We keep hearing from the small LED and sensor dicing houses. After sawing, their dies sit too close together on the tape to pick, and they stretch the tape by hand. I want a semi-automatic benchtop wafer tape expander: warm the tape, stretch it, lock it between two grip rings. It must take the standard 6 inch film frame (194 bore, 228 outside, 212 over the flats, 1.2 thick plus about 0.1 of tape, notches 60.4 and 63.5 from the middle) with wafers up to 125 mm. The rings are 140/146 and 146/152, both 6 high. Stretch height is set by the user, 10 to 60 mm. Allow for 1,000 N of tape pull and 500 N to push the rings together. The tape should reach 70 °C within 5 minutes of switching on.

Operators sit, so the frame can't lie higher than 350 mm above the bench. Keep it under 450 mm wide and 65 kg, so two people can lift it. No hand effort over 60 N, and 60 wafers an hour. The bench has 220 V single phase and clean air at 5 bar. Nothing driven may move while someone is loading, and letting go of the controls must stop the stroke. The wafers lie open, so keep grease and exhaust air away from them.

We'd sell about 60 a year, and I'd like to build each for around 7,000 euros, bought parts included. We're a normal special-machine shop: sheet metal, welding, turning and milling in house, and the usual outside suppliers for castings, extrusions, grinding, hardening, plastics, coating and electronics.

---

**What the tape and rings ask for**

The stage pushes the tape up with 1,000 N while the frame is held down. Then a second ring is pushed over the first with at least 500 N, against the same stage. So the frame clamp must resist the tape's pull, and whatever carries the press must resist its reaction as well. Both rings have to meet on one axis.

**One head that carries clamp and press**

The frame needs open access from above, and then a clamp and a press over it. I put both on a lid hinged at the rear. A head that swings aside would leave the hinge simple, but a 340 mm lid parked beside a 228 mm frame reaches 114 + 340 = 454 mm to one side of the axis. That breaks the 450 mm width on its own.

The lid is 12 mm aluminium with a 204 mm window. The 170 mm press wheel comes down through the window and the 150 mm stage comes up into it. Two upright cheeks and a bridge hold the cylinder above.

**Closing the pull in the deck**

The lift could stand on the base plate. Then the tape's pull would run through the pillars, and their errors would eat into the 1.5 mm gap round the stage. Instead the lift hangs from the deck on four spacers, and latch and hinge hold the lid to the same deck. The force closes there and bypasses the pillars.

With the frame clamp's 920 N (an estimate at full load), the tape's 1,000 N and the press at 625 N, the latch carries (920 + 1,000 + 625) × 252 / 418 ≈ 1,530 N. A hand lever turns a hardened cam over a hook on the lid, and a sprung bolt then locks the cam. With the lid open the hook hangs over the stage, where a film of grease could drop on a wafer. So hook and cam run dry, on a hard carbon coating.

**Holding the frame while the lid bows**

A hard lid face would lose its grip as soon as lid and deck bend apart. A silicone O-ring of 3.5 mm cord lies in a groove 2.4 deep under the frame. The latched lid stands 1.5 above the seat and the taped frame is 1.3 thick, so the ring is squeezed by 3.5 − (2.4 + 1.5 − 1.3) = 0.9 mm. It follows the bow.

**Lifting to any height from a low bench**

An air cylinder of 63 mm bore would give 1,560 N at 5 bar, but it stops only at its ends, and the user wants any height from 10 to 60. A servo and ball screw do that. The 200 W motor's 0.64 N m, through a 2:1 belt and a 5 mm lead at 85%, gives 0.64 × 2 × 2π × 0.85 / 0.005 ≈ 1,370 N. Travel is 70 mm.

The motor stands beside the screw. In line below it, the 116 mm motor would need at least 62 mm more than the 54 mm under the screw's end. That lifts the frame from 302 to 364 mm, past the limit, before any coupling is added. Four 16 mm rods in ball bushes guide the stage.

**Pushing the rings together**

A second servo axis would control the press well, but the cost aim speaks against it. A compact air cylinder does the job and needs no guide beyond its own rod. Bore 32 gives 402 N at 5 bar, too little; bore 40 gives about 625 N.

Between lid and wheel 57 mm would stay open, enough for a hand. A clear fixed guard closes it: a drum of 200 mm tube round the wheel, with a roof under the cheeks' arches and a collar round the rod up to the bridge. Should the guard be left off after a repair, speed still matters. A fixed 0.3 mm orifice in the exhaust holds closing to 10 mm/s, however the throttles are set. The stage also slows to 10 mm/s above a lift of 24, where 47 mm is left under the wheel.

The cylinder's rod is above the wafer, and what it sheds would fall there. A dish 40 mm across and 6 deep, turned into the press hub, lies under the collar's 26 mm bore and catches it. With the lid open at 70 degrees the dish's wall still slopes 20 degrees inward, and holds back a film up to 6 × tan 20° ≈ 2.2 mm deep. But a drop that runs down the collar then leaves the roof 4 mm above the dish, and lands 13 + 4 × tan 70° ≈ 24 mm from the axis, past the dish's 20 mm. The model's collar still ends at the roof. It must reach 6 mm below the roof's underside, into the dish of the raised wheel.

**Warming only the top**

A 250 W mica heater lies between a heater plate and the hot plate. Six millimetres of glass laminate separate them from the stage body. The heater is rated for 230 V and gives 229 W at 220 V. The two plates weigh 0.66 kg, so a rise of 50 K takes 0.66 × 900 × 50 / 229 ≈ 130 s before losses. A thermal cut-out sits in series with the heater.

**Making sixty a year**

Sixty sets don't repay casting patterns or moulds, so most structural pieces are milled from 6061 plate or turned from the same alloy. Base and deck together weigh about 16 kg; in steel they would add 30 kg and break the mass limit. Bores that must line up, such as those for screw support, bushes and spacers, are cut in one set-up.

The large covers and the console are 1.5 mm steel, laser-cut, bent where they need it and powder-coated. Inner brackets are galvanised sheet. The hinge bar is C45 with trunnions ground in line. Hook, cam and lever rod are hardened 420 stainless; hook and cam are then carbon-coated, at less than their tempering heat. The press guard is cemented from clear polycarbonate tube and sheet.

Screw and supports, bushes, servo, cylinder, gas struts, valves, controller, touch panel and safety relay are bought.

**Order of assembly**

Feet, pillars and switchgear go on the base. The lift is built and its belt tensioned on its own plate. Latch, lock and lift are fitted to the deck, which is then lowered onto the pillars. Stage, heater and seat follow from above.

The lid is assembled with its press and hinge. The press guard goes on before the cheeks, and hub and wheel come up into it through the window. A bar clamp squeezes the friction springs while the hinge blocks drop onto their dowels. The machine is wired while open all round. The rear strip then takes mains and air, so the machine can run with its other covers off.

**Check against the brief**

- Frame and rings: met. The seat has the frame's 194 mm bore, and pins 60.4 and 63.5 mm from the middle for its notches. The hot plate is 139.6 mm across, for the 140 mm ring, and the wheel's recess 152.3 mm, for the 152 mm ring.
- Wafers up to 125 mm: partly missed. The full size works only up to a lift of 24. Larger rings than the brief's, with stage, wheel and bores to suit, would gain some lift but never 60: a stage as wide as the frame's bore would stretch the wafer to 125 × (194 + 2 × 60) / 194 ≈ 202 mm, more than the bore itself. Is 24 enough for the buyer's 125 mm wafers?
- Bench supplies: met. All mains units run on 220 V single phase, and the press on 5 bar.
- Stretch of 10 to 60 mm: met by the strokes. Travel is 70, and the press needs 76.5 less the lift, so 66.5 of its 70 mm stroke at the lowest setting.
- Tape pull of 1,000 N: met by the drive, at about 1,370 N. While the rings are joined it must hold 1,625 N, which takes 1,625 × 0.005 × 0.85 / (2π × 2) ≈ 0.55 of its 0.64 N m. How far lid and deck bow is to be tested.
- Ring force of 500 N: met, 625 N at 5 bar.
- 70 °C in 5 minutes: about 2 minutes before losses; to be tested.
- Frame height: met, 302 mm of the 350 allowed.
- Width: met, 403 mm over the screw heads, under 450.
- Mass: met, 55 kg against 65.
- Hand effort of 60 N: to be tested. The shut lid's 15.6 N m, 1.0 of it from the press guard, plus 7.3 of hinge friction, at 0.48 m, makes 48 N. The lever is estimated at 25 N with a greased hook. The O-ring's 1,460 N loads the hook with 1,460 × 252 / 418 ≈ 880 N; if the dry coating's friction is 0.1 higher, that adds 880 × 0.1 × 18 / 145 ≈ 11 N.
- 60 wafers an hour: to be tested. The strokes and the build-up of force should take about 15 s of each minute.
- No drive while loading, stop on release: designed in, to be tested. The stage rises and the wheel closes only with the lid shut and bolted and both green keys held. Letting go stops the rise and lifts the wheel.
- Grease and exhaust: partly missed, until the guard's collar reaches into the dish. The latch coating's wear is to be tested, as the hook hangs over the stage when the lid is open. The lift lies under the deck and the valve exhausts inside the body. Hook and cam carry no grease. With the lid shut, what the cylinder's rod sheds comes down a 26 mm bore into a 40 mm dish. With the lid open a drop can miss the dish, and later fall through the wheel's pockets.
- 7,000 euros: not costed; bought parts, shop hours and outside work have to be priced and added up before release. Air instead of a second servo, stock plate and catalogue motion parts serve it.

Other points stay open. A full 125 mm wafer stays on the hot plate only up to a lift of 24; beyond that its outer dies pass the edge, and the buyer hasn't yet said whether that will do. The two start keys lie side by side, so they aren't a true two-hand control, and the slow rise above 24 is only a drive setting. It is therefore the fixed guard on the lid that keeps hands out of the wheel's whole stroke. Friction holds the lid from 15 to 47 degrees; lower down it sinks shut, with up to (15.6 − 7.3) / 0.45 ≈ 18 N at its front edge. Its blow on a finger has to be measured before release, and the struts changed if it can hurt. Frame stacks outside 1.2 to 1.4 mm need another latch shim.

design.py (build123d, millimetres) builds the pieces and their assembly, and ends with product, the parts list, where each made piece names the folder of its shop programs. Its other words: bodies: what moves as one, the first standing still; joins: how the copies of a body hold; joints: a tree, each at 0 in the pose drawn; after: joints that move first; holds_by: the pair that keeps a setting, or hand, or load; stops: copies that meet at the end of a range; loops: pins that close a linkage; couples: gears, screws, belts and cables; followers: pushed along until they touch; order: each copy with the way it comes from, and how far; show: about six seconds of the product at work; in_place: wound, tied or threaded where it sits; carries: the load of its use; yearly: how many are made in a year; spec: the ratings, loads, sizes and flows of such a product; drives: what moves each axis; tools: tool points with their payload; unit: two parts of one bought reducer or screw; harnesses: wires and cables with their ends, holds and runs, cut to length. Part 1 of 6:

FILE: design.py
"""Benchtop wafer tape expander. The origin lies on the bench under the stage's axis; the operator stands at -y."""

import math

from build123d import *


def corners(x, y):
    return [(-x, -y), (-x, y), (x, -y), (x, y)]


def polar(r, angle):
    return r * math.cos(math.radians(angle)), r * math.sin(math.radians(angle))


def circle_of(r, count, start=0):
    return [polar(r, start + k * 360 / count) for k in range(count)]


# Standard threads
PITCH = {3: 0.5, 4: 0.7, 5: 0.8, 6: 1, 8: 1.25, 10: 1.5, 12: 1.75}
CORE = {3: 2.5, 4: 3.3, 5: 4.2, 6: 5, 8: 6.8, 10: 8.5, 12: 10.2}
CLEAR = {3: 3.4, 4: 4.5, 5: 5.5, 6: 6.6, 8: 9}
COUNTERBORE = {3: 6.5, 4: 8, 5: 10, 6: 11, 8: 14.5}
G18, G18_PITCH, G18_STUD, G18_PORT = 9.73, 0.907, 6, 8  # ISO 228 G1/8
SIDES = (-1, 1)
UP, DOWN, FRONT, REAR, LEFT, RIGHT = (0, 0, 1), (0, 0, -1), (0, -1, 0), (0, 1, 0), (-1, 0, 0), (1, 0, 0)
EDGE = 0.5  # the usual chamfer
CORNER = 6  # the radius in milled windows
TIGHT = 0.02  # a pressed pin's hole is reamed so much under the pin
DOWEL_D, DOWEL_L = 5, 16  # ISO 2338, half in each piece
DOWEL_PRESS, DOWEL_SLIP, DOWEL_HOLE = DOWEL_D - TIGHT, DOWEL_D + 0.02, DOWEL_L / 2 + 2

# Frame
WIDTH, SHEET, SEAM = 400, 1.5, 0.4
CONSOLE_X, CONSOLE_PLAY = WIDTH / 2 - SHEET, 0.5  # the console slides over the frame with so much play a side, 0.4 once it is coated
INNER_X = CONSOLE_X - CONSOLE_PLAY
DECK_FRONT, DECK_REAR, DECK_TOP, DECK_T, DECK_BORE = -200, 280, 272, 15, 164
DECK_UNDER = DECK_TOP - DECK_T
BASE_Z, BASE_T, BASE_FRONT = 60, 15, -284  # thickness and front edge
BASE_RELIEF, BASE_RAMP_Y, BASE_CORNER = 1.5, (-213, -203), 4  # the base is narrower where the console's welded sides can't spring
BASE_TOP, BASE_REAR = BASE_Z + BASE_T, DECK_REAR - SHEET
PILLAR_T, PILLAR_W, PILLAR_H = 12, 40, DECK_UNDER - BASE_TOP
PILLAR_X, PILLAR_Y = INNER_X - PILLAR_T / 2, (-182, BASE_REAR - PILLAR_W / 2)
PILLAR_PITCH, PILLAR_EDGE_HOLE = 20, 15.5
PILLAR_SCREWS = [(s * PILLAR_X, y + k * PILLAR_PITCH / 2) for s in SIDES for y in PILLAR_Y for k in SIDES]
FOOT_D, FOOT_NECK, FOOT_H, FOOT_STUD, FOOT_HEXAGON = 40, 26, 36, 38, 5
FEET = [(s * 160, y) for s in SIDES for y in (-220, 200)]
INTAKE_SLOTS, INTAKE_SIZE = [(174, -110 + 12 * k) for k in range(10)], (34, 7)

# Covers and console
COVER_SEAM_Y, COVER_LOW_Z, COVER_HIGH_Z = -192.5, 69, 249
COVER_Y = (PILLAR_Y[0], 43, PILLAR_Y[1] + PILLAR_EDGE_HOLE)
COVER_SCREWS = [(y, z) for y in COVER_Y for z in (COVER_LOW_Z, COVER_HIGH_Z)]
CONSOLE_SCREWS = [(PILLAR_Y[0] - PILLAR_EDGE_HOLE, z) for z in (COVER_LOW_Z, COVER_HIGH_Z)]
COVER_BLOCK_L, COVER_BLOCK_H, COVER_BLOCK_PITCH = 32, 16, 20
COVER_BLOCK_SCREWS = [(s * PILLAR_X, COVER_Y[1] + k * COVER_BLOCK_PITCH / 2) for s in SIDES for k in SIDES]
REAR_SCREW_Z = (130, 180, 230)
REAR_SCREWS = [(s * PILLAR_X, z) for s in SIDES for z in REAR_SCREW_Z]
STRIP_TOP, STRIP_SEAM, STRIP_SCREW_Z = 114, 1, 100  # the fixed strip ends under the switchgear's lowest terminals
STRIP_BASE_SCREWS = [(80 * k, COVER_LOW_Z) for k in range(-2, 3)]
STRIP_SCREWS = STRIP_BASE_SCREWS + [(s * PILLAR_X, STRIP_SCREW_Z) for s in SIDES]
COVER_FOLD_W, STRIP_FOLD_W, FOLD_DEEP, FOLD_RELIEF = 340, 250, 14, (2, 6)  # folds stiffen the free edges of rear cover and strip
CONSOLE_FRONT, CONSOLE_BROW, CONSOLE_KNEE, COVER_BEND = -301, -217, 192, 2.5
CONSOLE_BACK, CONSOLE_LIP = DECK_FRONT - SEAM, BASE_FRONT - BASE_RELIEF
SLOPE = math.degrees(math.atan2(DECK_TOP - CONSOLE_KNEE, CONSOLE_BROW - CONSOLE_FRONT))
ON_SLOPE = Location((0, CONSOLE_FRONT, CONSOLE_KNEE), (SLOPE, 0, 0))
SCREEN_AT, SCREEN_BEZEL, SCREEN_CUT, SCREEN_VIEW = (-107, 58), (114, 72, 3), (105, 64), (91, 37)
CONTROLLER_AT, CONTROLLER_FRONT, CONTROLLER_CUT, CONTROLLER_RISE = (24.5, 48.5), 48, 45, 5  # IEC 61554, 1/16 DIN
CASE_PLAY, SCREEN_PLUG, CONTROLLER_DEEP = 0.6, (0, -15, -36), 60
CONTROLLER_SOCKETS = {"mains": ("pluggable 5.08 2", 13, -11, 12), "relay": ("pluggable 3.81 2", -13, -11, 9), "probe": ("pluggable 3.81 3", -13, 9, 13)}  # x, y and width
PLUG_PAIRS = {  # each way points to the console or cover that comes off
    "key plug": ("JST SM 9", (70, -272, 98), RIGHT), "stop plug": ("JST SM 4", (-62, -228, 100), FRONT), "fan plug": ("JST SM 2", (-90, 243, 246), RIGHT)}
BUTTON_TABS, BUTTON_DEEP, BUTTON_TRAVEL, BUTTON_STEM, STOP_DEEP = corners(3.5, 4), 30, 2, (10, 10), 34
BUTTON_W, BUTTON_H, BUTTON_RISE, PANEL_HOLE = 24, 18, 7, 16.2  # IEC 60947-5-1, 16 mm
BARREL_D, BARREL_THREAD, PANEL_NUT = 16, 12, (20, 4)
BUTTONS = [(96.5 + k * BUTTON_W, 35) for k in range(4)]
STOP_X, STOP_Z, STOP_HEAD, STOP_RISE, STOP_TRAVEL = -127, 137.5, 30, 21, 4
SHROUD_PLATE, SHROUD_T, SHROUD_D, SHROUD_H, SHROUD_COLLAR = 52, 1.5, 39, 23, 7

# Frame seat, for the film frame 150: bore 194, outside 228, flats 212, notches 60.4 and 63.5 from the middle
SEAT_BASE_D, SEAT_BASE_H, SEAT_BASE_BORE, SPIGOT_H, SPIGOT_PLAY = 296, 20, 153, 3, 0.16
SEAT_LIP_D, SEAT_LIP_H, SEAT_GROOVE, TROUGH_D, TROUGH_DEEP = 170, 2, (158, 163), 202, 8
SEAT_D, SEAT_H, SEAT_BORE, SEAT_EDGE, SEAT_GROOVE_DEEP = 246, 10, 194, 1, 4
SEAT_Z = DECK_TOP + SEAT_BASE_H
SEAT_TOP = SEAT_Z + SEAT_H
SEAT_SCREW_R = 113
SEAT_SCREWS = circle_of(SEAT_SCREW_R, 4, 45)
SEAT_BASE_SCREWS = circle_of(139, 4) + circle_of(SEAT_SCREW_R, 8, 22.5)  # the eight under the frame seat make ring and deck bend as one
GUIDE_PINS, GUIDE_PIN_D, GUIDE_PIN_L, GUIDE_PIN_PROUD, GUIDE_SLEEVE_D = [(x, 92.5) for x in (-60.4, 63.5)], 4, 8, 3, 6  # sprung, so that the lid pushes them in
GUIDE_SLEEVE_HOLE = GUIDE_SLEEVE_D + 0.02
FRAME_FLATS, WINDOW_D, CLAMP_GAP = 212, 204, 1.5  # the latched lid stands so far over the seat; frame and tape are 1.3
CLAMP_CORD, CLAMP_GROOVE, CLAMP_GROOVE_DEEP = 3.5, (WINDOW_D, 213), 2.4  # squeezed by 0.9, the O-ring presses tape and frame against the lid's face with 1460 N, and with 920 N at full load
MAGNET_D, MAGNET_H, GLUE_GAP = 4, 2, 0.1
MAGNETS = [(s * 27, -FRAME_FLATS / 2) for s in SIDES]  # under the frame's front flat, to keep it down while the lid shuts
MAGNET_POCKET = (MAGNET_D + GLUE_GAP, MAGNET_H + GLUE_GAP)

# Stage, for the inner grip ring 140/146 x 6
RING_H = 6
STAGE_TOP = SEAT_TOP - 0.5
HOT_D, HOT_T, HOT_SCREWS, HOT_SCREW_SUNK = 139.6, 8, circle_of(60, 4), 0.2
HOT_COUNTERSINK = 2.24 * 3 + 2 * HOT_SCREW_SUNK  # ISO 10642 M3
STAGE_PLUNGERS, PLUNGER_D, PLUNGER_L = [-20 + 60 * k for k in range(6)], 3, 7
HEATER_D, HEATER_T, HEATER_LEAD = 108, 1.5, (17, -40)
HEATER_PLATE_D, HEATER_PLATE_T, INSULATOR_T = 136, 10, 6
HEATER_RECESS, HEATER_LEAD_HOLE = HEATER_D + 0.4, 16
HOT_SPIGOT_D, HOT_SPIGOT_H = HEATER_RECESS - 0.1, 1  # centres the hot plate
PAD_T, PAD_SQUEEZE = 1, 0.2  # a soft pad under the spigot presses the heater flat and passes its heat on
HEATER_SUNK = HOT_SPIGOT_H + PAD_T - PAD_SQUEEZE
ROD_SEAT, CENTRE_PIN_IN = (16.04, 2), 3.5  # the warm plates grow outward from one pin in their middle
HEATER_PLATE_Z = STAGE_TOP - HOT_T - HEATER_PLATE_T
HEATER_PLATE_SCREWS = circle_of(61, 4, 28)
CUTOUT_AT, CUTOUT_PITCH, CUTOUT_FLANGE, PROBE_AT = (0, -56), 24, 0.6, (-9, -42)
CUTOUT_TABS, CUTOUT_H, PROBE_H, PROBE_THREAD, HEATER_BOSS = [(-4.5, 0), (4.5, 0)], 20, 15, 6, 2
CUTOUT_SCREWS = [(CUTOUT_AT[0] + s * CUTOUT_PITCH / 2, CUTOUT_AT[1]) for s in SIDES]
WIRE_WINDOW_AT, WIRE_WINDOW = (0, -39), (50, 54)
CABLE_BRACKET_AT, CABLE_BRACKET, CABLE_BRACKET_HOLES = (-12, -60), (31, 62, 18), [(17, 5), (24, 5)]  # foot, height and width
TIE_BAR, TIE_SLOT, TIE_SLOT_Z = 7, (3, 6), 55
CABLE_BRACKET_SCREWS = [(CABLE_BRACKET_AT[0] - x, CABLE_BRACKET_AT[1] + y) for x, y in CABLE_BRACKET_HOLES]
STAGE_EARTH, PLATE_EARTH = (37, -57), (4.5, -19)  # stage body and heater plate each have an earth wire
STAGE_D, STAGE_POCKET, STAGE_Z = 150, 141, 264
PULLEY_RELIEF = (30, 2)  # over the hub of the screw's pulley
STAGE_H, STAGE_FLOOR, STAGE_EDGE = STAGE_TOP - RING_H - STAGE_Z, HEATER_PLATE_Z - INSULATOR_T - STAGE_Z, 1
SKIRT_BORE, SKIRT_H, SKIRT_LAP, SKIRT_SEAM, SKIRT_ARC = 145, 46, 10, 90, 359  # the seam lies at the rear
SKIRT_SEAT, SKIRT_SCREWS = SKIRT_BORE - 0.3, [SKIRT_SEAM + s * turn for s in SIDES for turn in (6, 120)]
SKIRT_SLOTS, SKIRT_SLOT_W, SKIRT_SLOT_H = [SKIRT_SEAM + s * 17 for s in SIDES], 10, 32  # the belt runs through these

# Lift
LIFT, OVERTRAVEL, USUAL_LIFT = 70, 2, 24  # the dies stay on the hot plate up to 24 from a wafer of 125, 55 from one of 100, and 70 from smaller ones
LIFT_PLATE_Z, LIFT_PLATE_T, LIFT_PLATE_W, LIFT_PLATE_Y = 201, 15, 250, (-121, 158)
LIFT_PLATE_TOP = LIFT_PLATE_Z + LIFT_PLATE_T
SPACERS, SPACER_D, SPACER_H, SPACER_PILOT = corners(112, 108), 20, DECK_UNDER - LIFT_PLATE_TOP, (12, 2.5)  # the pilots centre the lift under the deck's bore
ROD_D, ROD_L, RODS = 16, 162, corners(42, 42)
BUSH_D, BUSH_L, BUSH_FLANGE, BUSH_FLANGE_T, BUSH_SINK, BUSH_HOLES = 28, 37, 48, 6, 4.1, circle_of(19, 4, 45)
BUSH_SCREWS = [(x + u, y + v) for x, y in RODS for u, v in BUSH_HOLES]
CARRIAGE_W, CARRIAGE_T = 112, 12
CARRIAGE_TOP = STAGE_Z + ROD_SEAT[1] - ROD_L
CARRIAGE_Z = CARRIAGE_TOP - CARRIAGE_T
SCREW_D, LEAD, SCREW_L, JOURNAL_D, DRIVE_END_D, DRIVE_END_L, DRIVE_FLAT = 16, 5, 132, 12, 10, 23, 4.5
NUT_D, NUT_L, NUT_FLANGE, NUT_FLANGE_T, NUT_FLATS = 28, 42, 48, 10, 40
NUT_BORE, NIPPLE_ANGLE, NIPPLE_SEAT, NIPPLE_THREAD = NUT_D + 0.5, 202.5, NUT_FLANGE / 2 - 0.5, 5.5
NUT_SCREWS = [polar(19, a) for a in (0, 45, 135, 180, 225, 315)]
NUT_BOSS, NUT_DROP, NUT_WELL = 52, 5, (70, 7)  # the nut hangs under a boss and dips into the base, so that the buffers can give 6 at the top and 4 at the bottom
NUT_Z = CARRIAGE_Z - NUT_DROP
SUPPORT_PILOT, SUPPORT_SEAT, SUPPORT_FLANGE_T, SUPPORT_L, SUPPORT_SCREWS = 36, 19, 10, 31, circle_of(22, 4, 45)
SUPPORT_COLLAR, LOCK_NUT_H = 19.8, 8
SHOULDER_Z = LIFT_PLATE_TOP - SUPPORT_SEAT
FREE_PILOT, FREE_L, FREE_FLANGE, FREE_FLATS, FREE_FLANGE_T, FREE_SCREWS, CAP_T = 34, 15, 52, 42, 7, circle_of(21, 4, 45), 2
FREE_BORE = FREE_PILOT + 1  # the free support finds its own place on the screw
FREE_BEARING, FREE_END_L, CIRCLIP_GROOVE = (10, 26, 8), 11, (9.6, 1.1)  # 6000 and DIN 471
BELT_PITCH, BELT_W, BELT_TEETH, BELT_Z, BELT_LAND, BELT_BACK = 5, 9, 75, 244, 0.57, 1.17
SCREW_TEETH, MOTOR_TEETH, PULLEY_FACE, PULLEY_RIM, PULLEY_HUB, PULLEY_HUB_R, SET_SCREW_L = 40, 20, 11, 1.5, 8, 13, 6
PULLEY_MID = PULLEY_HUB + PULLEY_RIM + PULLEY_FACE / 2
SCREW_R, MOTOR_R = (teeth * BELT_PITCH / (2 * math.pi) for teeth in (SCREW_TEETH, MOTOR_TEETH))
BELT_RUNS = BELT_PITCH * (BELT_TEETH - (SCREW_TEETH + MOTOR_TEETH) / 2)
MOTOR_Y = (BELT_RUNS + math.sqrt(BELT_RUNS**2 - 8 * (SCREW_R - MOTOR_R) ** 2)) / 4
MOTOR_W, MOTOR_L, MOTOR_SPIGOT, MOTOR_FLANGE_T, MOTOR_SHAFT, MOTOR_SCREWS = 60, 116, 50, 7.5, 14, circle_of(35, 4, 45)
MOTOR_PLATE, MOTOR_SLOTS, MOTOR_WINDOW, TENSION = (124, 64, 8), corners(52, 20), (84, 70), 3
TENSION_BAR, DRAW_SCREW_X = (90, 10, MOTOR_PLATE[2]), (-38, 38)
TENSION_BAR_Y, TENSION_BAR_HOLES = LIFT_PLATE_Y[1] - TENSION_BAR[1] / 2, [(-25, 0), (25, 0)]
TENSION_BAR_SCREWS = [(x, TENSION_BAR_Y) for x, _ in TENSION_BAR_HOLES]
GUARD_X, GUARD_Y, GUARD_Z, GUARD_T, GUARD_NOTCH = MOTOR_PLATE[0] / 2, (-64, 48), (1, 39), 2, (-50, 8)  # from the motor plate's middle
GUARD_SCREWS = [(s * 10, MOTOR_PLATE[2] / 2) for s in SIDES]
BUFFERS, BUFFER_D, BUFFER_STUD = [(s * 46, 0) for s in SIDES], 20, 10  # at full speed and 2000 N the upper pair gives 3.6, the lower 2.2
CABLE_SLOT_AT, CABLE_SLOT = (0, -63), (34, 36)
FLAG_T, FLAG_L, FLAG_SCREW_Y = 3, 52, (-9, 9)
BRACKET_T, BRACKET_BEND = 2, 2
SENSOR_WEB_X, SENSOR_BRACKET = 72, (28, 124, 60)
SENSOR_BRACKET_SCREWS = [(18, -18), (18, 18)]
SENSOR, SENSOR_TAIL, SENSOR_PLAY, SENSOR_GAP, SENSOR_NUT_H = (8, 35), 5, 0.5, 2.5, 4
LIFT_SENSORS = [(-19, 89), (19, 92), (0, 177)]  # y and z of lower limit, home and upper limit
SENSOR_SETTING = 3  # each slides so far up and down, and the limits are set to trip 1 before the buffers

# Lid; its pieces are drawn shut, from the middle of the window on the underside
LID_OPEN, LID_Z, LID_T, LID_R, LID_EDGE = 70, SEAT_TOP + CLAMP_GAP, 12, 170, 1
NOSE_Y, NOSE_HALF, NOSE_ROOT, NOSE_R, NOSE_BLEND = -197, 80, 98, 26, 25
HINGE_Y, HINGE_Z, BAR_D, BAR_END = 252, DECK_TOP + 30, 44, 24
TAIL_HALF, TAIL_L = LID_R - BAR_END - 0.2, 17  # the tail ends within the bar's round, so that no gap closes behind the hinge
BAR_SCREWS, BAR_DOWELS = [(x, HINGE_Y) for x in (-120, -35, 35, 120)], [(s * 100, HINGE_Y) for s in SIDES]
PIVOT_D, DRY_BUSH_D, DRY_FLANGE_T = 12, 14, 1
TRUNNION_D, TRUNNION_L, GRINDING_RELIEF, CENTRE_HOLE = PIVOT_D - 0.02, 13, (11.4, 2), 4
HINGE_BLOCK, HINGE_CHAMFER, HINGE_EDGE, HINGE_BLOCK_PITCH = (17, 56, 52), 13, 0.8, 36
HINGE_BLOCK_X = LID_R + DRY_FLANGE_T + 0.1 + HINGE_BLOCK[0] / 2
HINGE_SCREWS = [(s * HINGE_BLOCK_X, HINGE_Y + k * HINGE_BLOCK_PITCH / 2) for s in SIDES for k in SIDES]
HINGE_DOWELS = [(s * HINGE_BLOCK_X, HINGE_Y) for s in SIDES]  # one each, so that the blocks swivel into line
DISC_SPRING = (20.4, 40, 1, 1.4)  # DIN 2093 C, 2.3 high when free; it presses a friction plate on each end of the bar with 1000 N
FRICTION_T, FRICTION_BORE, FRICTION_LUG, BAR_COLLAR = 4, 24, (32, 29), 20  # the two plates hold the lid with 7.3 N m
FRICTION_PINS, FRICTION_PIN_IN, FRICTION_PIN_HOLE = [(s * 9.5, -23) for s in SIDES], 11, DOWEL_D + 0.1  # from the axis
HINGE_FACE_X = HINGE_BLOCK_X - HINGE_BLOCK[0] / 2
BAR_HALF = HINGE_FACE_X - DISC_SPRING[3] - FRICTION_T
SIN_OPEN, COS_OPEN = math.sin(math.radians(LID_OPEN)), math.cos(math.radians(LID_OPEN))
LID_SHUT = LID_OPEN + math.degrees(CLAMP_GAP / (HINGE_Y + SEAT_D / 2))  # on the bare seat
LID_BOND_HOLES = [(s * 14, 222) for s in SIDES]  # for the earth wire's screw and its tie mount

# Press, for the outer grip ring 146/152 x 6
CHEEK_X, CHEEK_T, CHEEK_Y, CHEEK_TOP, CHEEK_CUT = 50.5, 15, (-192, 237), 175, (49, 53)
ARCH_Y, ARCH_TOP, ARCH_R = (-162, 142), 115, 38
CHEEK_SCREW_Y, CHEEK_DOWEL_Y = (-172, 157.5, 222), (169, 210.5)
CHEEK_SCREWS = [(s * CHEEK_X, y) for s in SIDES for y in CHEEK_SCREW_Y]
CHEEK_DOWELS = [(s * CHEEK_X, y) for s in SIDES for y in CHEEK_DOWEL_Y]
HANDLE_D, HANDLE_Z, HANDLE_REACH, HANDLE_BEND, HANDLE_THREAD = 14, 43, 37, 20, 12
BRIDGE_W, BRIDGE_T = 2 * CHEEK_X - CHEEK_T, 12
BRIDGE_L, BRIDGE_Z, BRIDGE_BORE = 110, CHEEK_TOP - BRIDGE_T, 28
TIE_L, TIE_Y = 80, 145
BRIDGE_HOLES, BRIDGE_DOWEL_Y, TIE_HOLES, BRIDGE_THREAD = (-42, 0, 42), (-25, 25), (-25, 25), 11.5
BRIDGE_SCREW_Y = (*BRIDGE_HOLES, *[TIE_Y + y for y in TIE_HOLES])
CYLINDER_W, STROKE, CYLINDER_TURN, CYLINDER_ROD, ROD_STANDS, PORT_IN = 54.5, 70, 30, 12, 9, 8.2  # ISO 21287, bore 40
CYLINDER_L, CYLINDER_PITCH, CYLINDER_BOSS = 45 + STROKE, 38, (BRIDGE_BORE - 0.04, 2)  # the boss centres it in the bridge
CYLINDER_SCREWS = circle_of(CYLINDER_PITCH / math.sqrt(2), 4, 45 + CYLINDER_TURN)
WHEEL_D, WHEEL_Z, WHEEL_H, WHEEL_WEB, WHEEL_BORE, WHEEL_EDGE = 170, 69, 26, 10, 143, 1
RECESS_D, RECESS_H = 152.3, RING_H - 0.5
PRESS_REACH = LID_Z + WHEEL_Z + RECESS_H - STAGE_TOP  # lift and press together, when the rings stand flush
SPOKES, SPOKE_W, POCKET_R, POCKET_NOSE, POCKET_CORNER = 6, 33, 70, 7, 3.5
WHEEL_PLUNGERS, WHEEL_SCREWS = [k * 360 / SPOKES for k in range(SPOKES)], circle_of(25, SPOKES)
HUB_PILOT, HUB_FLANGE, HUB_FLANGE_T, HUB_SHANK = 25, 62, 12, 22  # flange and shank
HUB_Z = WHEEL_Z + WHEEL_H
HUB_SOCKET = (CYLINDER_ROD + 0.02, 3)  # centres the hub on the rod
HUB_H, HUB_BORE = CHEEK_TOP - ROD_STANDS + HUB_SOCKET[1] - HUB_Z, 8.2
HUB_SCREW_L, HUB_SCREW_IN = 80, 10.5  # ISO 21287 promises 12 of thread in the rod
HUB_SCREW_Z = CHEEK_TOP - ROD_STANDS + HUB_SCREW_IN - HUB_SCREW_L
HUB_SCREW_SUNK = HUB_SCREW_Z - HUB_Z + SPIGOT_H
HUB_DISH = (40, 6)  # catches what the cylinder's rod sheds; with the lid open, drops from the guard's collar still miss it
DRUM_BORE, DRUM_D, DRUM_FOOT, DRUM_T, DRUM_COLLAR = 194, 200, 236, 3, (26, 32)  # the press guard, round the wheel's whole stroke
DRUM_TOP, DRUM_SCREWS = ARCH_TOP - 1, circle_of(110, 4, 45)

# Latch
POST_W, POST_T, POST_L, POST_Y, HOOK, HOOK_CROWN = 20, 12, 62, -158.5, 4, 25
POST_SCREW_X, POST_THREAD = (-5, 5), 10
LATCH_Y, LATCH_ANGLE, LATCH_SWING = -185, -36, 108
LATCH_SLOT, LATCH_SLOT_Y = (40, 23, 3.5), -161.5
WAVE_WASHER, THRUST_WASHER, LATCH_COLLAR = (15.3, 18.6, 0.25, 1), (13, 19, 0.5), (15, 0.7)  # the wave washer, 1.9 high when free, lies round the collar
THRUST_Z = DECK_TOP + DRY_FLANGE_T
LATCH_HUB_D, LATCH_HUB_H, LATCH_HUB_Z, LEVER_Z = 24, 23, THRUST_Z + THRUST_WASHER[2] + WAVE_WASHER[3], 16.5
LEVER_D, LEVER_L, GRIP_D, GRIP_L, GRIP_EDGE = 10, 90, 16, 90, 1
LEVER_SEAT, LEVER_SPOT, LEVER_IN, LEVER_PLAY = 10, LEVER_D + 0.5, 17, 0.04  # the rod goes into hub and grip at its full section
CAM_R, CAM_FLAT, CAM_T, CAM_TAIL, TENON = 19.5, 13, 6, (32, 12), (11.8, 8)
RAMP_R, RAMP_RUN, RAMP_SKEW, RAMP_FOOT = 75, 20, 30, (-11, -11)  # the ramp lies along the hook's path and stays clear of the washer
RAMP_PLANE = Plane(Rot(Z=-RAMP_SKEW) * Pos(*RAMP_FOOT) * Plane.YZ.location)
CAM_Z = DECK_UNDER - DRY_FLANGE_T - CAM_T
TENON_L, TENON_THREAD, CAM_WASHER = CAM_T - 0.2, 12, (5.3, 15, 1.2)  # the washer bears on the cam and not on the tenon
SHIM_T = 0.5  # under the post; picked from 0.1 to 1 with a taped frame on the seat, so that the latched lid lies level
CATCH_Z, CATCH_ROOT, HOOK_TIP = CAM_Z - LID_Z, 0.5, 1  # the root's radius
LATCH_JOURNAL, JOURNAL_ROOT = (PIVOT_D - 0.04, LATCH_HUB_Z - CAM_Z - CAM_T), 0.5
LATCH_CENTRE = (2.5, 0.8)
TAIL_R = 26  # the stop pins meet the cam's tail here
TAIL_ANGLE = math.degrees(math.asin((CAM_TAIL[1] + DOWEL_D) / 2 / TAIL_R))
LATCH_PINS = [(x, LATCH_Y + y) for x, y in (polar(TAIL_R, LATCH_ANGLE + TAIL_ANGLE), polar(TAIL_R, LATCH_ANGLE - LATCH_SWING - TAIL_ANGLE))]
LID_SENSOR, LID_SENSOR_AT = (12, 60), (0, LATCH_SLOT_Y + 1.5, LID_Z - POST_L - SENSOR_GAP)  # under the post
WELL, WELL_SCREWS = (72, 30, 25), [(s * 29, LATCH_SLOT_Y) for s in SIDES]  # closes the slot under the post
WELL_RECESS = (2 * CAM_R + 3, DECK_UNDER - CAM_Z + 1)
SENSOR_PLATE = (*WELL[:2], 3)
SENSOR_PLATE_Z = DECK_UNDER - WELL[2] - SENSOR_PLATE[2]

LOCK_R, LOCK_BOLT_D, LOCK_HOLE, LOCK_CLEAR = 13.5, 6, 6.6, 1
LOCK_AT = tuple(Vector(0, LATCH_Y) + Vector(polar(LOCK_R, LATCH_ANGLE - LATCH_SWING)))[:2]
LOCK_D, LOCK_L, LOCK_THREAD, LOCK_STROKE, LOCK_KNOB = 24, 56, 12, 6, (12, 6)
LOCK_BRIDGE, LOCK_BRIDGE_Y, LOCK_CHANNEL, CAM_SCREW_HOLE = (108, 25, 22), -190.5, (72, 9), 10  # the cam swings in the channel
LOCK_BRIDGE_Z, LOCK_NOSE = DECK_UNDER - LOCK_BRIDGE[2], LOCK_BRIDGE[2] - LOCK_CHANNEL[1]
LOCK_BRIDGE_SCREWS = [(s * 45, y) for s in SIDES for y in (-194, -184)]

# Gas struts; their damped full extension is the open stop. With the lid's weight they leave 15.6 N m downward when it is shut and 14.8 upward when it is open:
# the hinge's friction holds it from 15 to 47 degrees, and the handle takes 48 N at most
STRUT_FACE_X, DECK_BLOCK, DECK_BLOCK_PITCH, DECK_PIVOT_H = 180, (20, 36, 20), 21, 13
DECK_BLOCK_X = STRUT_FACE_X - DECK_BLOCK[0] / 2
DECK_BLOCK_SCREWS = [(s * DECK_BLOCK_X, k * DECK_BLOCK_PITCH / 2) for s in SIDES for k in SIDES]
LID_BLOCK, LID_BLOCK_PITCH, LID_PIVOT_Y = (38, 14, STRUT_FACE_X - LID_R), 25, 178
LID_BLOCK_Y = [LID_PIVOT_Y + k * LID_BLOCK_PITCH / 2 for k in SIDES]
SLEEVE_COLLAR, SLEEVE_COLLAR_L, SLEEVE_D, SLEEVE_L, SLEEVE_BORE = 13, 6, 10, 14.4, 6.2
EYE_D, EYE_T, STRUT_TUBE, STRUT_ROD, STRUT_NECK, STRUT_BODY = 18, 8, 15, 6, 16, 125
STRUT_GUIDE, STRUT_PISTON, STRUT_STROKE = 26, (12, 4), 90
STRUT_X = STRUT_FACE_X + (SLEEVE_COLLAR_L + SLEEVE_L) / 2
ON_LID = Location((0, HINGE_Y, HINGE_Z), (-LID_OPEN, 0, 0)) * Location((0, -HINGE_Y, LID_Z - HINGE_Z))
STRUT_FOOT, STRUT_HEAD = Vector(0, 0, DECK_TOP + DECK_PIVOT_H), (ON_LID * Location((0, LID_PIVOT_Y, LID_T / 2))).position
STRUT_L, STRUT_WAY = (STRUT_HEAD - STRUT_FOOT).length, (STRUT_HEAD - STRUT_FOOT).normalized()

# Electrics
CLINCH_HOLE = 5.4  # for self-clinching nuts M4
PANEL_X, PANEL_Y, PANEL, PANEL_FEET = 20, 168, (28, 178, 310), [(16, x) for x in (-130, -60, 60, 130)]  # foot, height, width
RAIL_Z, RAIL_L, RAIL_W, RAIL_H, RAIL_SCREW_X = 166, 330, 35, 15, (-140, 0, 140)  # IEC 60715 TH35
DUCT_Z, DUCT, DUCT_SCREW_X, DUCT_SLOTS = (90, 240), (280, 25, 50), (-120, 0, 120), [(k - 10.5) * 12.5 for k in range(22)]
RAIL_SCREWS, DUCT_SCREWS = [(PANEL_X + x, RAIL_Z) for x in RAIL_SCREW_X], [(PANEL_X + x, z) for z in DUCT_Z for x in DUCT_SCREW_X]
RAIL_LIP, TERMINAL = 5.5, (10.4, 48, 42, 33, 31, 2)
RAIL_UNITS = {  # width, height, depth, height of the front, depth of the shoulders, terminals a side
    "Rail end stop": (8, 44, 28, 24, 20, 1), "Safety relay": (22.5, 100, 90, 74, 50, 4),
    "PLC": (110, 100, 70, 60, 55, 22), "Brake relay": (14, 80, 70, 50, 50, 2), "Contactor": (45, 58, 73, 35, 51, 5),
    "Power supply": (52, 90, 54, 45, 32, 10), "Breaker": (35.6, 85, 68, 45, 44, 2), "Live terminal": TERMINAL, "Neutral terminal": TERMINAL, "Earth terminal": TERMINAL}
RAIL_ROW = [*RAIL_UNITS, "Rail end stop"]  # left to right
RAIL_WIDTHS = [RAIL_UNITS[name][0] for name in RAIL_ROW]
RAIL_OFF, UPPER_TIER = -RAIL_UNITS["Safety relay"][0] / 2, 70  # the rail's middle from the panel's; the height of the safety relay's second row of terminals
RAIL_X = [(name, PANEL_X + RAIL_OFF + sum(RAIL_WIDTHS[:k]) + (RAIL_WIDTHS[k] - sum(RAIL_WIDTHS)) / 2) for k, name in enumerate(RAIL_ROW)]
PLC_PORT_X, SERVICE_HOLE, SERVICE_COVER, SERVICE_PITCH = 41, 30, (38, 58, 2), 46
SERVICE_HOLES = [(dict(RAIL_X)["PLC"] - PLC_PORT_X, RAIL_Z), (dict(RAIL_X)["Breaker"], RAIL_Z)]  # port and toggle are reached with the rear cover on
SERVICE_SCREWS = [(x, z + k * SERVICE_PITCH / 2) for x, z in SERVICE_HOLES for k in SIDES]
DRIVE_X, DRIVE_Y, DRIVE_Z, DRIVE, DRIVE_PITCH, DRIVE_FLANGE = 174, -130, 166, (40, 168, 135), 156, 4
DRIVE_SOCKETS, DRIVE_SOCKET = dict(zip(("mains", "control", "encoder", "motor"), corners(9, 28))), (11, 36, 6)
MOTOR_SOCKETS, MOTOR_SOCKET = {"motor": -38, "brake": -63, "encoder": -88}, (18, 18, 11)
DRIVE_BRACKET, DRIVE_FEET = (26, 178, 44), [(17, -13), (17, 13)]
SSR_AT, SSR, SSR_PITCH, SSR_FOOT, SSR_TERMINAL = (95, -205), (60, 45, 23), 47.6, 3, (22, 14, 18)
SSR_SCREWS = [(SSR_AT[0] + s * SSR_PITCH / 2, SSR_AT[1]) for s in SIDES]
HEATER_BLOCK_AT, HEATER_BLOCK, HEATER_BLOCK_PITCH = (100, -130), (22, 19, 14), 12
INLET_AT, INLET_TURN, INLET_CUT, INLET_TABS, INLET_DEEP = (158, 92), 90, (27.5, 47.5), {"L_IN": (-7, 14), "N_IN": (7, 14), "PE": (0, -11)}, 32  # IEC 60320 C14
FAN_AT, FAN_W, FAN_T, FAN_HOLES = (70, 215), 60, 15, corners(25, 25)
FAN_SCREWS = [(FAN_AT[0] + x, FAN_AT[1] + z) for x, z in FAN_HOLES]
VENT_W, VENT_PITCH, FAN_TIE_AT = 4, 7, (-15, 200)
GLAND_AT, GLAND_D, GLAND_THREAD, GLAND_NUT_H = (-108, 86), 12, 8, 5
TIE_MOUNT, TIE_MOUNT_FLOOR = (16, 10, 7), 2
BASE_TIES = {  # x, y and the bundle's turn from the y axis
    "mains rear": (184, 130, 0), "mains middle": (143, 20, 0), "mains front": (143, -70, 0), "mains relay": (143, -165, 0), "mains console": (122, -243, -60),
    "sensors right": (120, 62, 0), "sensors left": (0, 100, 90), "outputs": (-146, 160, 0),
    "console rear": (-90, -55, 20), "console front": (-60, -150, 0), "console left": (-100, -215, -30), "keys": (0, -262, 65)}
PANEL_TIES = {  # x, z and turn from upright
    "servo left": (-42, 185, 90), "servo middle": (60, 185, 90), "servo right": (125, 195, 90), "encoder": (116, 133, 90), "mains riser": (166, 146, 0), "fan riser": (-124, 148, 0)}
LIFT_TIES = {"motor": (112, 90, 55)}
BRIDGE_TIES = {"hose front": (-32, -34, 35), "hose rear": (-33, 34, -25), "stroke sensor": (14, 45, -50)}
DECK_TIES, LOOP_TIE_X = {"inputs": (-150, 160, 0), "fan middle": (-135, 243, 90), "fan left": (-174, 190, 0)}, 50
BASE_EARTHS = {"main": (140, 95), "stage": (65, -160), "heater": (48, -160), "left": (-125, -45), "right": (170, 65), "console": (-145, -255), "rear": (90, 245), "strip": (-80, 259)}
DECK_EARTH, BOND_X, STUD_H, LOCK_WASHER_T, LUG_T = (165, 125), -70, 1, 0.5, 0.8
COVER_STUDS = {"left": (-INNER_X, -45, 160), "right": (INNER_X, 95, 165), "console": (-CONSOLE_X, -255, 160), "rear": (170, BASE_REAR, 150), "strip": (0, BASE_REAR, 92)}

# Interface board: it feeds and gathers everything that runs on 24 V; no two plugs are alike
BOARD_AT, BOARD, BOARD_HOLES = (-110, 62), (80, 140, 1.6), [(x, y) for x in (-35, 35) for y in (-65, 0, 65)]
STANDOFF_H, STANDOFF_THREAD = 8, 6
BOARD_SCREWS = [(BOARD_AT[0] + x, BOARD_AT[1] + y) for x, y in BOARD_HOLES]
KEYS, LAMPS, STOP_LOOPS = ("RESET", "START_A", "START_B", "STOP"), ("AMBER", "GREEN", "RED"), ("STOP_A1", "STOP_A2", "STOP_B1", "STOP_B2")
KEY_NETS, LIFT_SIGNALS, LATCH_SIGNALS = ("+24V", "0V", *KEYS, *LAMPS), ("LOWER", "HOME", "UPPER"), ("SHUT", "LOCKED")
INPUTS = ("0V", *KEYS, *LIFT_SIGNALS, *LATCH_SIGNALS, "SAFE", "ALARM", "ARRIVED", "0V", "STROKE")
OUTPUTS = ("+24V", "0V", "PULSE", "DIRECTION", "ENABLE", "CLEAR", "POWER", "PRESS", "UNLOCK", *LAMPS)
SOCKETS = {  # family, place, turn and the nets from pin 1
    "J1": ("VH", (-26, 44), 0, ("+24V_IN", "0V")),
    "J2": ("XH", (6, 44), 0, (*INPUTS, "RELEASE", "0V", "COIL", "RESET", "SPARE")),
    "J3": ("XH", (-7, 62), 0, (*OUTPUTS, "MOTION_HIGH", "BRAKE", "0V", "RESTART")),
    "J4": ("EH", (23, 62), 0, ("DATA_A", "DATA_B", "0V")),
    "J5": ("XH", (-12, -62), 0, (*KEY_NETS, *STOP_LOOPS)),
    "J6": ("XH", (18, -62), 0, ("+24V", "0V", "DATA_A", "DATA_B", "0V")),
    "J7": ("XH", (10, -46), 0, ("+24V", "0V", "SHUT", "SHUT_B", "UNLOCK", "0V", "SHUT", "LOCKED", "SHUT_B", "LOCKED_B")),
    "J8": ("XH", (-14, -46), 0, ("VALVE", "MOTION_LOW")),
    "J9": ("XH", (12, 22), 0, ("+24V", "0V", "PULSE_IN", "DIRECTION_IN", "ENABLE", "CLEAR", "ALARM", "ARRIVED", "RELEASE", "LOWER", "UPPER", "RISE", "MOTION_HIGH", "MOTION_LOW")),
    "J10": ("EH", (22, 8), 0, ("BRAKE", "MOTION_LOW")),
    "J11": ("XH", (33, -22), 90, tuple(net for signal in LIFT_SIGNALS for net in ("+24V", "0V", signal))),
    "J12": ("XH", (-33, -16), 90, ("+24V", "0V", "STROKE", "0V")),
    "J13": ("PH", (-16, 30), 0, ("+24V", "0V")),
    "J14": ("XH", (3, 33), 0, (*STOP_LOOPS, "LOCKED", "LOCKED_B", "SAFE", "+24V")),
    "J15": ("EH", (-7, 53), 0, ("RESTART", "POWER", "0V", "COIL", "+24V", "0V", "MOTION_HIGH", "MOTION_LOW")),
}

# Air set
VALVE_AT, VALVE, VALVE_OUTLETS, VALVE_EXHAUSTS, VALVE_GLAND = (-161, -115), (60, 27, 18), (-9.5, 9.5), (-16, 16), (75, 28)
ORIFICE_D, ORIFICE_L = 0.3, 14  # in the exhaust of the rod's side it passes 11 cm3 a second at any supply pressure, so the wheel closes at 10 mm/s however the throttle is set
VALVE_HOLES = [(-8, -9), (8, -9)]
VALVE_SCREWS = [(VALVE_AT[0] + x, VALVE_AT[1] + y) for x, y in VALVE_HOLES]
REGULATOR_AT, REGULATOR_W, REGULATOR_OFF, REGULATOR_HOLES = (54, 112), 40, 50, [(-27, -14), (27, -14)]  # it stands so far off that the rear cover lifts out behind it
REGULATOR_SCREWS = [(REGULATOR_AT[0] + x, REGULATOR_AT[1] + z) for x, z in REGULATOR_HOLES]
SHUT_OFF_L = 36
UNIONS, UNION_D, UNION_OUT, UNION_IN, UNION_THREAD, UNION_NUT_H = [(x, 86) for x in (-174, -152, -130)], 14, 12, 20, 16, 4
HOSE_D, HOSE_H, HOSE_LANES, FITTING_L, THROTTLE_PORT = 6, 6, (-7.5, 0, 7.5), 19, (-21, 0, 10)
HOSE_CLAMP, HOSE_CLAMP_HOLES, BASE_HOSE_CLAMPS = (40, 12, HOSE_H), [(-15, 0), (15, 0)], [(-173.5, 10), (-173.5, 140)]
HOSE_GRIP = HOSE_D - 0.2
BASE_HOSE_SCREWS = [(x + u, y) for x, y in BASE_HOSE_CLAMPS for u, _ in HOSE_CLAMP_HOLES]

STANDS, HANGS = (Align.CENTER, Align.CENTER, Align.MIN), (Align.CENTER, Align.CENTER, Align.MAX)


# Places and features that many pieces share. A place's z axis points out of the face.
def at(x, y, z, out=UP):
    return Plane((x, y, z), x_dir=REAR if out[0] else LEFT if out == REAR else RIGHT, z_dir=out).location


def level(points, z, out=UP):
    return [at(x, y, z, out) for x, y in points]


def flanks(x, points):
    """Places on both sides, the left ones first; points are (y, z)."""
    return [at(s * x, y, z, (s, 0, 0)) for s in SIDES for y, z in points]


def radial(r, z, angles, way=1):
    return [Rot(0, 0, a) * at(r, 0, z, (way, 0, 0)) for a in angles]


def drill(places, d, deep):
    with Locations(*places):
        Cylinder(d / 2, deep, align=HANGS, mode=Mode.SUBTRACT)


def drill_tip(places, d, deep, angle):
    """The cone that a drill leaves under a hole of that depth."""
    with Locations(*[place * Pos(Z=-deep) for place in places]):
        Cone(0, d / 2, d / 2 / math.tan(math.radians(angle / 2)), align=HANGS, mode=Mode.SUBTRACT)


def tap_blind(places, size, deep):
    drill(places, size, deep)
    drill(places, CORE[size], deep + 3 * PITCH[size])


def under_size(d):
    """The stock drill that goes before a reamer."""
    return round(20 * (d - 0.2) + 0.1) / 20


def ream_blind(places, d, deep):
    drill(places, d, deep)
    drill(places, under_size(d), deep + 1)


def sink(size):
    """Depth of the counterbore for a socket cap screw."""
    return size + 0.3


def counterbore(places, size, through):
    drill(places, CLEAR[size], through)
    drill(places, COUNTERBORE[size], sink(size))


def half_section(*points):
    """The section of a turned piece, from (radius, height) points."""
    with BuildSketch(Plane.XZ) as section:
        Polygon(*points, align=None)
    return section.sketch


def hexagon(across, z=0):
    with BuildSketch(Plane.XY.offset(z)) as section:
        RegularPolygon(across / 2, 6, major_radius=False)
    return section.sketch


def angle_section(foot, height):
    """A bent bracket with its heel at the origin, the foot along x and the web along z."""
    with BuildSketch(Plane.XZ) as section:
        Polygon((0, 0), (foot, 0), (foot, BRACKET_T), (BRACKET_T, BRACKET_T), (BRACKET_T, height), (0, height), align=None)
        fillet(section.vertices().sort_by_distance((BRACKET_T, BRACKET_T))[0], BRACKET_BEND)
        fillet(section.vertices().sort_by_distance((0, 0))[0], BRACKET_BEND + BRACKET_T)
    return section.sketch


def near(shapes, *points):
    return [shapes.sort_by_distance(point)[0] for point in points]


ON_NUT_PORT = radial(NIPPLE_SEAT, -NUT_FLANGE_T / 2, [NIPPLE_ANGLE])[0]
ON_PULLEY_HUB = at(PULLEY_HUB_R, 0, PULLEY_HUB / 2, RIGHT)
ON_PANEL = Location((PANEL_X, PANEL_Y, BASE_TOP), (0, 0, -90))
ON_DRIVE_BRACKET = Location((DRIVE_X, DRIVE_Y, BASE_TOP), (0, 0, -90))
BRACKET_FEET = [(PANEL_X + v, PANEL_Y - u) for u, v in PANEL_FEET] + [(DRIVE_X + v, DRIVE_Y - u) for u, v in DRIVE_FEET]

# Frame
def make_base():
    nose = INNER_X - BASE_RELIEF
    right = [(nose, BASE_FRONT), (nose, BASE_RAMP_Y[0]), (INNER_X, BASE_RAMP_Y[1]), (INNER_X, BASE_REAR)]
    with BuildPart() as base:
        with BuildSketch() as outline:
            Polygon(*right, *[(-x, y) for x, y in reversed(right)], align=None)
            chamfer(outline.vertices().group_by(Axis.Y)[0], BASE_CORNER)
            with Locations(*INTAKE_SLOTS):
                SlotOverall(*INTAKE_SIZE, mode=Mode.SUBTRACT)
        extrude(amount=BASE_T)
        counterbore(level(PILLAR_SCREWS, 0, DOWN), 5, BASE_T)
        drill([at(0, 0, BASE_T)], *NUT_WELL)
        for size, points in ((FREE_BORE, [(0, 0)]), (10, FEET), (6, BUFFERS), (5, BRACKET_FEET),
                             (4, [*FREE_SCREWS, *SSR_SCREWS, *BASE_HOSE_SCREWS, *BASE_EARTHS.values(), *[tie[:2] for tie in BASE_TIES.values()]])):
            drill(level(points, BASE_T), size, BASE_T)
        tap_blind(level([*VALVE_SCREWS, *BOARD_SCREWS, HEATER_BLOCK_AT], BASE_T), 3, 8)
        tap_blind(flanks(INNER_X, [(y, z - BASE_Z) for y, z in COVER_SCREWS + CONSOLE_SCREWS if z == COVER_LOW_Z]), 3, 8)
        tap_blind([at(x, BASE_REAR, z - BASE_Z, REAR) for x, z in STRIP_BASE_SCREWS], 3, 8)
    return base.part


def pillar(side_holes, rear_holes):
    with BuildPart() as bar:
        Box(PILLAR_T, PILLAR_W, PILLAR_H, align=STANDS)
        ends = [(0, k * PILLAR_PITCH / 2) for k in SIDES]
        tap_blind(level(ends, PILLAR_H) + level(ends, 0, DOWN), 5, 12)
        drill([at(PILLAR_T / 2, y, COVER_HIGH_Z - BASE_TOP, RIGHT) for y in side_holes], 3, PILLAR_T)
        for z in rear_holes:
            tap_blind([at(0, PILLAR_W / 2, z - BASE_TOP, REAR)], 3, 8)
    return bar.part


def make_front_pillar():
    return pillar((-PILLAR_EDGE_HOLE, 0), ())


def make_rear_pillar():
    return pillar((PILLAR_EDGE_HOLE,), (STRIP_SCREW_Z, *REAR_SCREW_Z))


def make_deck():
    with BuildPart() as deck:
        with BuildSketch():
            with Locations((0, (DECK_FRONT + DECK_REAR) / 2)):
                Rectangle(WIDTH, DECK_REAR - DECK_FRONT)
            Circle(DECK_BORE / 2, mode=Mode.SUBTRACT)
            with Locations((0, LATCH_SLOT_Y)):
                RectangleRounded(*LATCH_SLOT, mode=Mode.SUBTRACT)
        extrude(amount=DECK_T)
        chamfer(deck.edges().group_by(Axis.Z)[-1], EDGE)
        counterbore(level(PILLAR_SCREWS, DECK_T), 5, DECK_T)
        counterbore(level(SPACERS, DECK_T), 6, DECK_T)
        drill(level(SPACERS, 0, DOWN), SPACER_PILOT[0], SPIGOT_H)
        drill(level(HINGE_SCREWS, DECK_T), CLEAR[6], DECK_T)
        drill(level(HINGE_DOWELS, DECK_T), DOWEL_PRESS, DECK_T)
        drill(level(SEAT_BASE_SCREWS + DECK_BLOCK_SCREWS, DECK_T), 5, DECK_T)
        drill([at(0, LATCH_Y, DECK_T)], DRY_BUSH_D, DECK_T)
        ream_blind(level(LATCH_PINS, 0, DOWN), DOWEL_PRESS, DOWEL_L - CAM_T)
        tap_blind(level([*COVER_BLOCK_SCREWS, *WELL_SCREWS, DECK_EARTH, *[tie[:2] for tie in DECK_TIES.values()]], 0, DOWN), 4, 10)
        tap_blind(level(LOCK_BRIDGE_SCREWS, 0, DOWN), 5, 10)
        tap_blind([at(BOND_X, DECK_REAR, DECK_T / 2, REAR)], 4, 10)
    return deck.part


def make_cover_block():
    with BuildPart() as block:
        Box(PILLAR_T, COVER_BLOCK_L, COVER_BLOCK_H, align=HANGS)
        drill([at(0, k * COVER_BLOCK_PITCH / 2, 0) for k in SIDES], CLEAR[4], COVER_BLOCK_H)
        drill([at(PILLAR_T / 2, 0, COVER_HIGH_Z - DECK_UNDER, RIGHT)], 3, PILLAR_T)
    return block.part


# Covers and console
def make_side_cover():
    front, top = COVER_SEAM_Y + SEAM / 2, DECK_UNDER - SEAM
    with BuildPart() as cover:
        with BuildSketch(Plane.YZ):
            Polygon((front, BASE_Z), (DECK_REAR, BASE_Z), (DECK_REAR, top), (front, top), align=None)
            with Locations(*COVER_SCREWS):
                Circle(CLEAR[3] / 2, mode=Mode.SUBTRACT)
        extrude(amount=SHEET / 2, both=True)
    return cover.part


def rear_sheet(low, high, wide, folds):
    """A sheet between the side covers; its edges at the heights in `folds` are folded inward."""
    heel = COVER_BEND + SHEET
    with BuildPart() as sheet:
        with BuildSketch(Plane.XZ):
            with Locations((0, (low + high) / 2)):
                Rectangle(2 * (INNER_X - SEAM), high - low)
            with Locations(*[(0, z) for z in folds]):
                Rectangle(wide, 2 * heel, mode=Mode.SUBTRACT)
                with GridLocations(wide + FOLD_RELIEF[0], 0, 2, 1):
                    SlotOverall(2 * FOLD_RELIEF[1], FOLD_RELIEF[0], rotation=90, mode=Mode.SUBTRACT)
        extrude(amount=SHEET)
        for z in folds:
            s = 1 if z == high else -1
            with BuildSketch(Plane.YZ):
                with BuildLine():
                    bend = CenterArc((-heel, z - s * heel), heel - SHEET / 2, 0, s * 90)
                    Line(bend @ 1, (-FOLD_DEEP, z - s * SHEET / 2))
                trace(line_width=SHEET)
            extrude(amount=wide / 2, both=True)
    return sheet.part


def make_rear_strip():  # it stays on the frame with mains inlet, air set and gland, so that the opened machine keeps power and air
    with BuildPart() as strip:
        add(rear_sheet(BASE_Z, STRIP_TOP, STRIP_FOLD_W, [STRIP_TOP]))
        with BuildSketch(Plane.XZ):
            for d, points in ((CLEAR[3], STRIP_SCREWS), (CLEAR[4], REGULATOR_SCREWS), (UNION_D + 0.3, UNIONS), (GLAND_D + 0.3, [GLAND_AT])):
                with Locations(*points):
                    Circle(d / 2)
            with Locations(INLET_AT):
                Rectangle(*INLET_CUT, rotation=INLET_TURN)
        extrude(amount=SHEET, mode=Mode.SUBTRACT)
    return strip.part


def make_rear_cover():  # it carries only the fan, whose plugged lead has a service loop, as its earth wire has
    edges = (STRIP_TOP + STRIP_SEAM, DECK_UNDER - SEAM)
    with BuildPart() as cover:
        add(rear_sheet(*edges, COVER_FOLD_W, edges))
        with BuildSketch(Plane.XZ):
            for d, points in ((CLEAR[3], REAR_SCREWS), (CLEAR[4], FAN_SCREWS), (SERVICE_HOLE, SERVICE_HOLES), (CLINCH_HOLE, SERVICE_SCREWS)):
                with Locations(*points):
                    Circle(d / 2)
            for k in range(-3, 4):  # the fan's guard
                with Locations((FAN_AT[0], FAN_AT[1] + k * VENT_PITCH)):
                    SlotOverall(round(2 * math.sqrt((FAN_W / 2 - 2) ** 2 - (k * VENT_PITCH) ** 2)), VENT_W)
            with Locations(FAN_TIE_AT), GridLocations(0, TIE_BAR + TIE_SLOT[0], 1, 2):
                Rectangle(*TIE_SLOT, rotation=90)
        extrude(amount=SHEET, mode=Mode.SUBTRACT)
    return cover.part


def make_service_cover():  # it comes off only with a tool, and its screws earth it through the clinch nuts
    wide, high, thick = SERVICE_COVER
    with BuildPart() as cover:
        with BuildSketch():
            SlotOverall(high, wide, rotation=90)
            with GridLocations(0, SERVICE_PITCH, 1, 2):
                Circle(CLEAR[4] / 2, mode=Mode.SUBTRACT)
        extrude(amount=thick)
    return cover.part


def console_outline(inset, back):
    """The console seen from the side, inset from its outer faces, as far back as the given points."""
    brow = (CONSOLE_BROW + inset * math.tan(math.radians(SLOPE / 2)), DECK_TOP - inset)
    knee = (CONSOLE_FRONT + inset, CONSOLE_KNEE - inset * math.tan(math.radians(45 - SLOPE / 2)))
    toe = (CONSOLE_FRONT + inset, BASE_Z + inset)
    with BuildSketch(Plane.YZ) as outline:
        Polygon((CONSOLE_BACK, DECK_TOP - inset), brow, knee, toe, (CONSOLE_LIP, BASE_Z + inset), *back, align=None)
        fillet(near(outline.vertices(), brow, knee, toe), COVER_BEND + SHEET - inset)
    return outline.sketch


def make_console_face():
    back = [(CONSOLE_LIP, BASE_TOP), (CONSOLE_BACK, BASE_TOP)]
    with BuildPart() as face:
        extrude(console_outline(0, back), WIDTH / 2, both=True)
        extrude(console_outline(SHEET, back), WIDTH / 2, both=True, mode=Mode.SUBTRACT)
        with BuildSketch(Plane(ON_SLOPE)):
            with Locations(SCREEN_AT):
                Rectangle(*SCREEN_CUT)
            with Locations(CONTROLLER_AT):
                Rectangle(CONTROLLER_CUT, CONTROLLER_CUT)
            with Locations(*BUTTONS):
                Circle(PANEL_HOLE / 2)
        extrude(amount=-SHEET, mode=Mode.SUBTRACT)
        drill([at(STOP_X, CONSOLE_FRONT, STOP_Z, FRONT)], PANEL_HOLE, SHEET)
    return face.part


def make_console_side():
    edge, top = COVER_SEAM_Y - SEAM / 2, DECK_UNDER - SEAM
    with BuildPart() as side:
        extrude(console_outline(SHEET, [(CONSOLE_LIP, BASE_Z), (edge, BASE_Z), (edge, top), (CONSOLE_BACK, top)]), SHEET / 2, both=True)
        drill([at(SHEET / 2, y, z, RIGHT) for y, z in CONSOLE_SCREWS], CLEAR[3], SHEET)
    return side.part
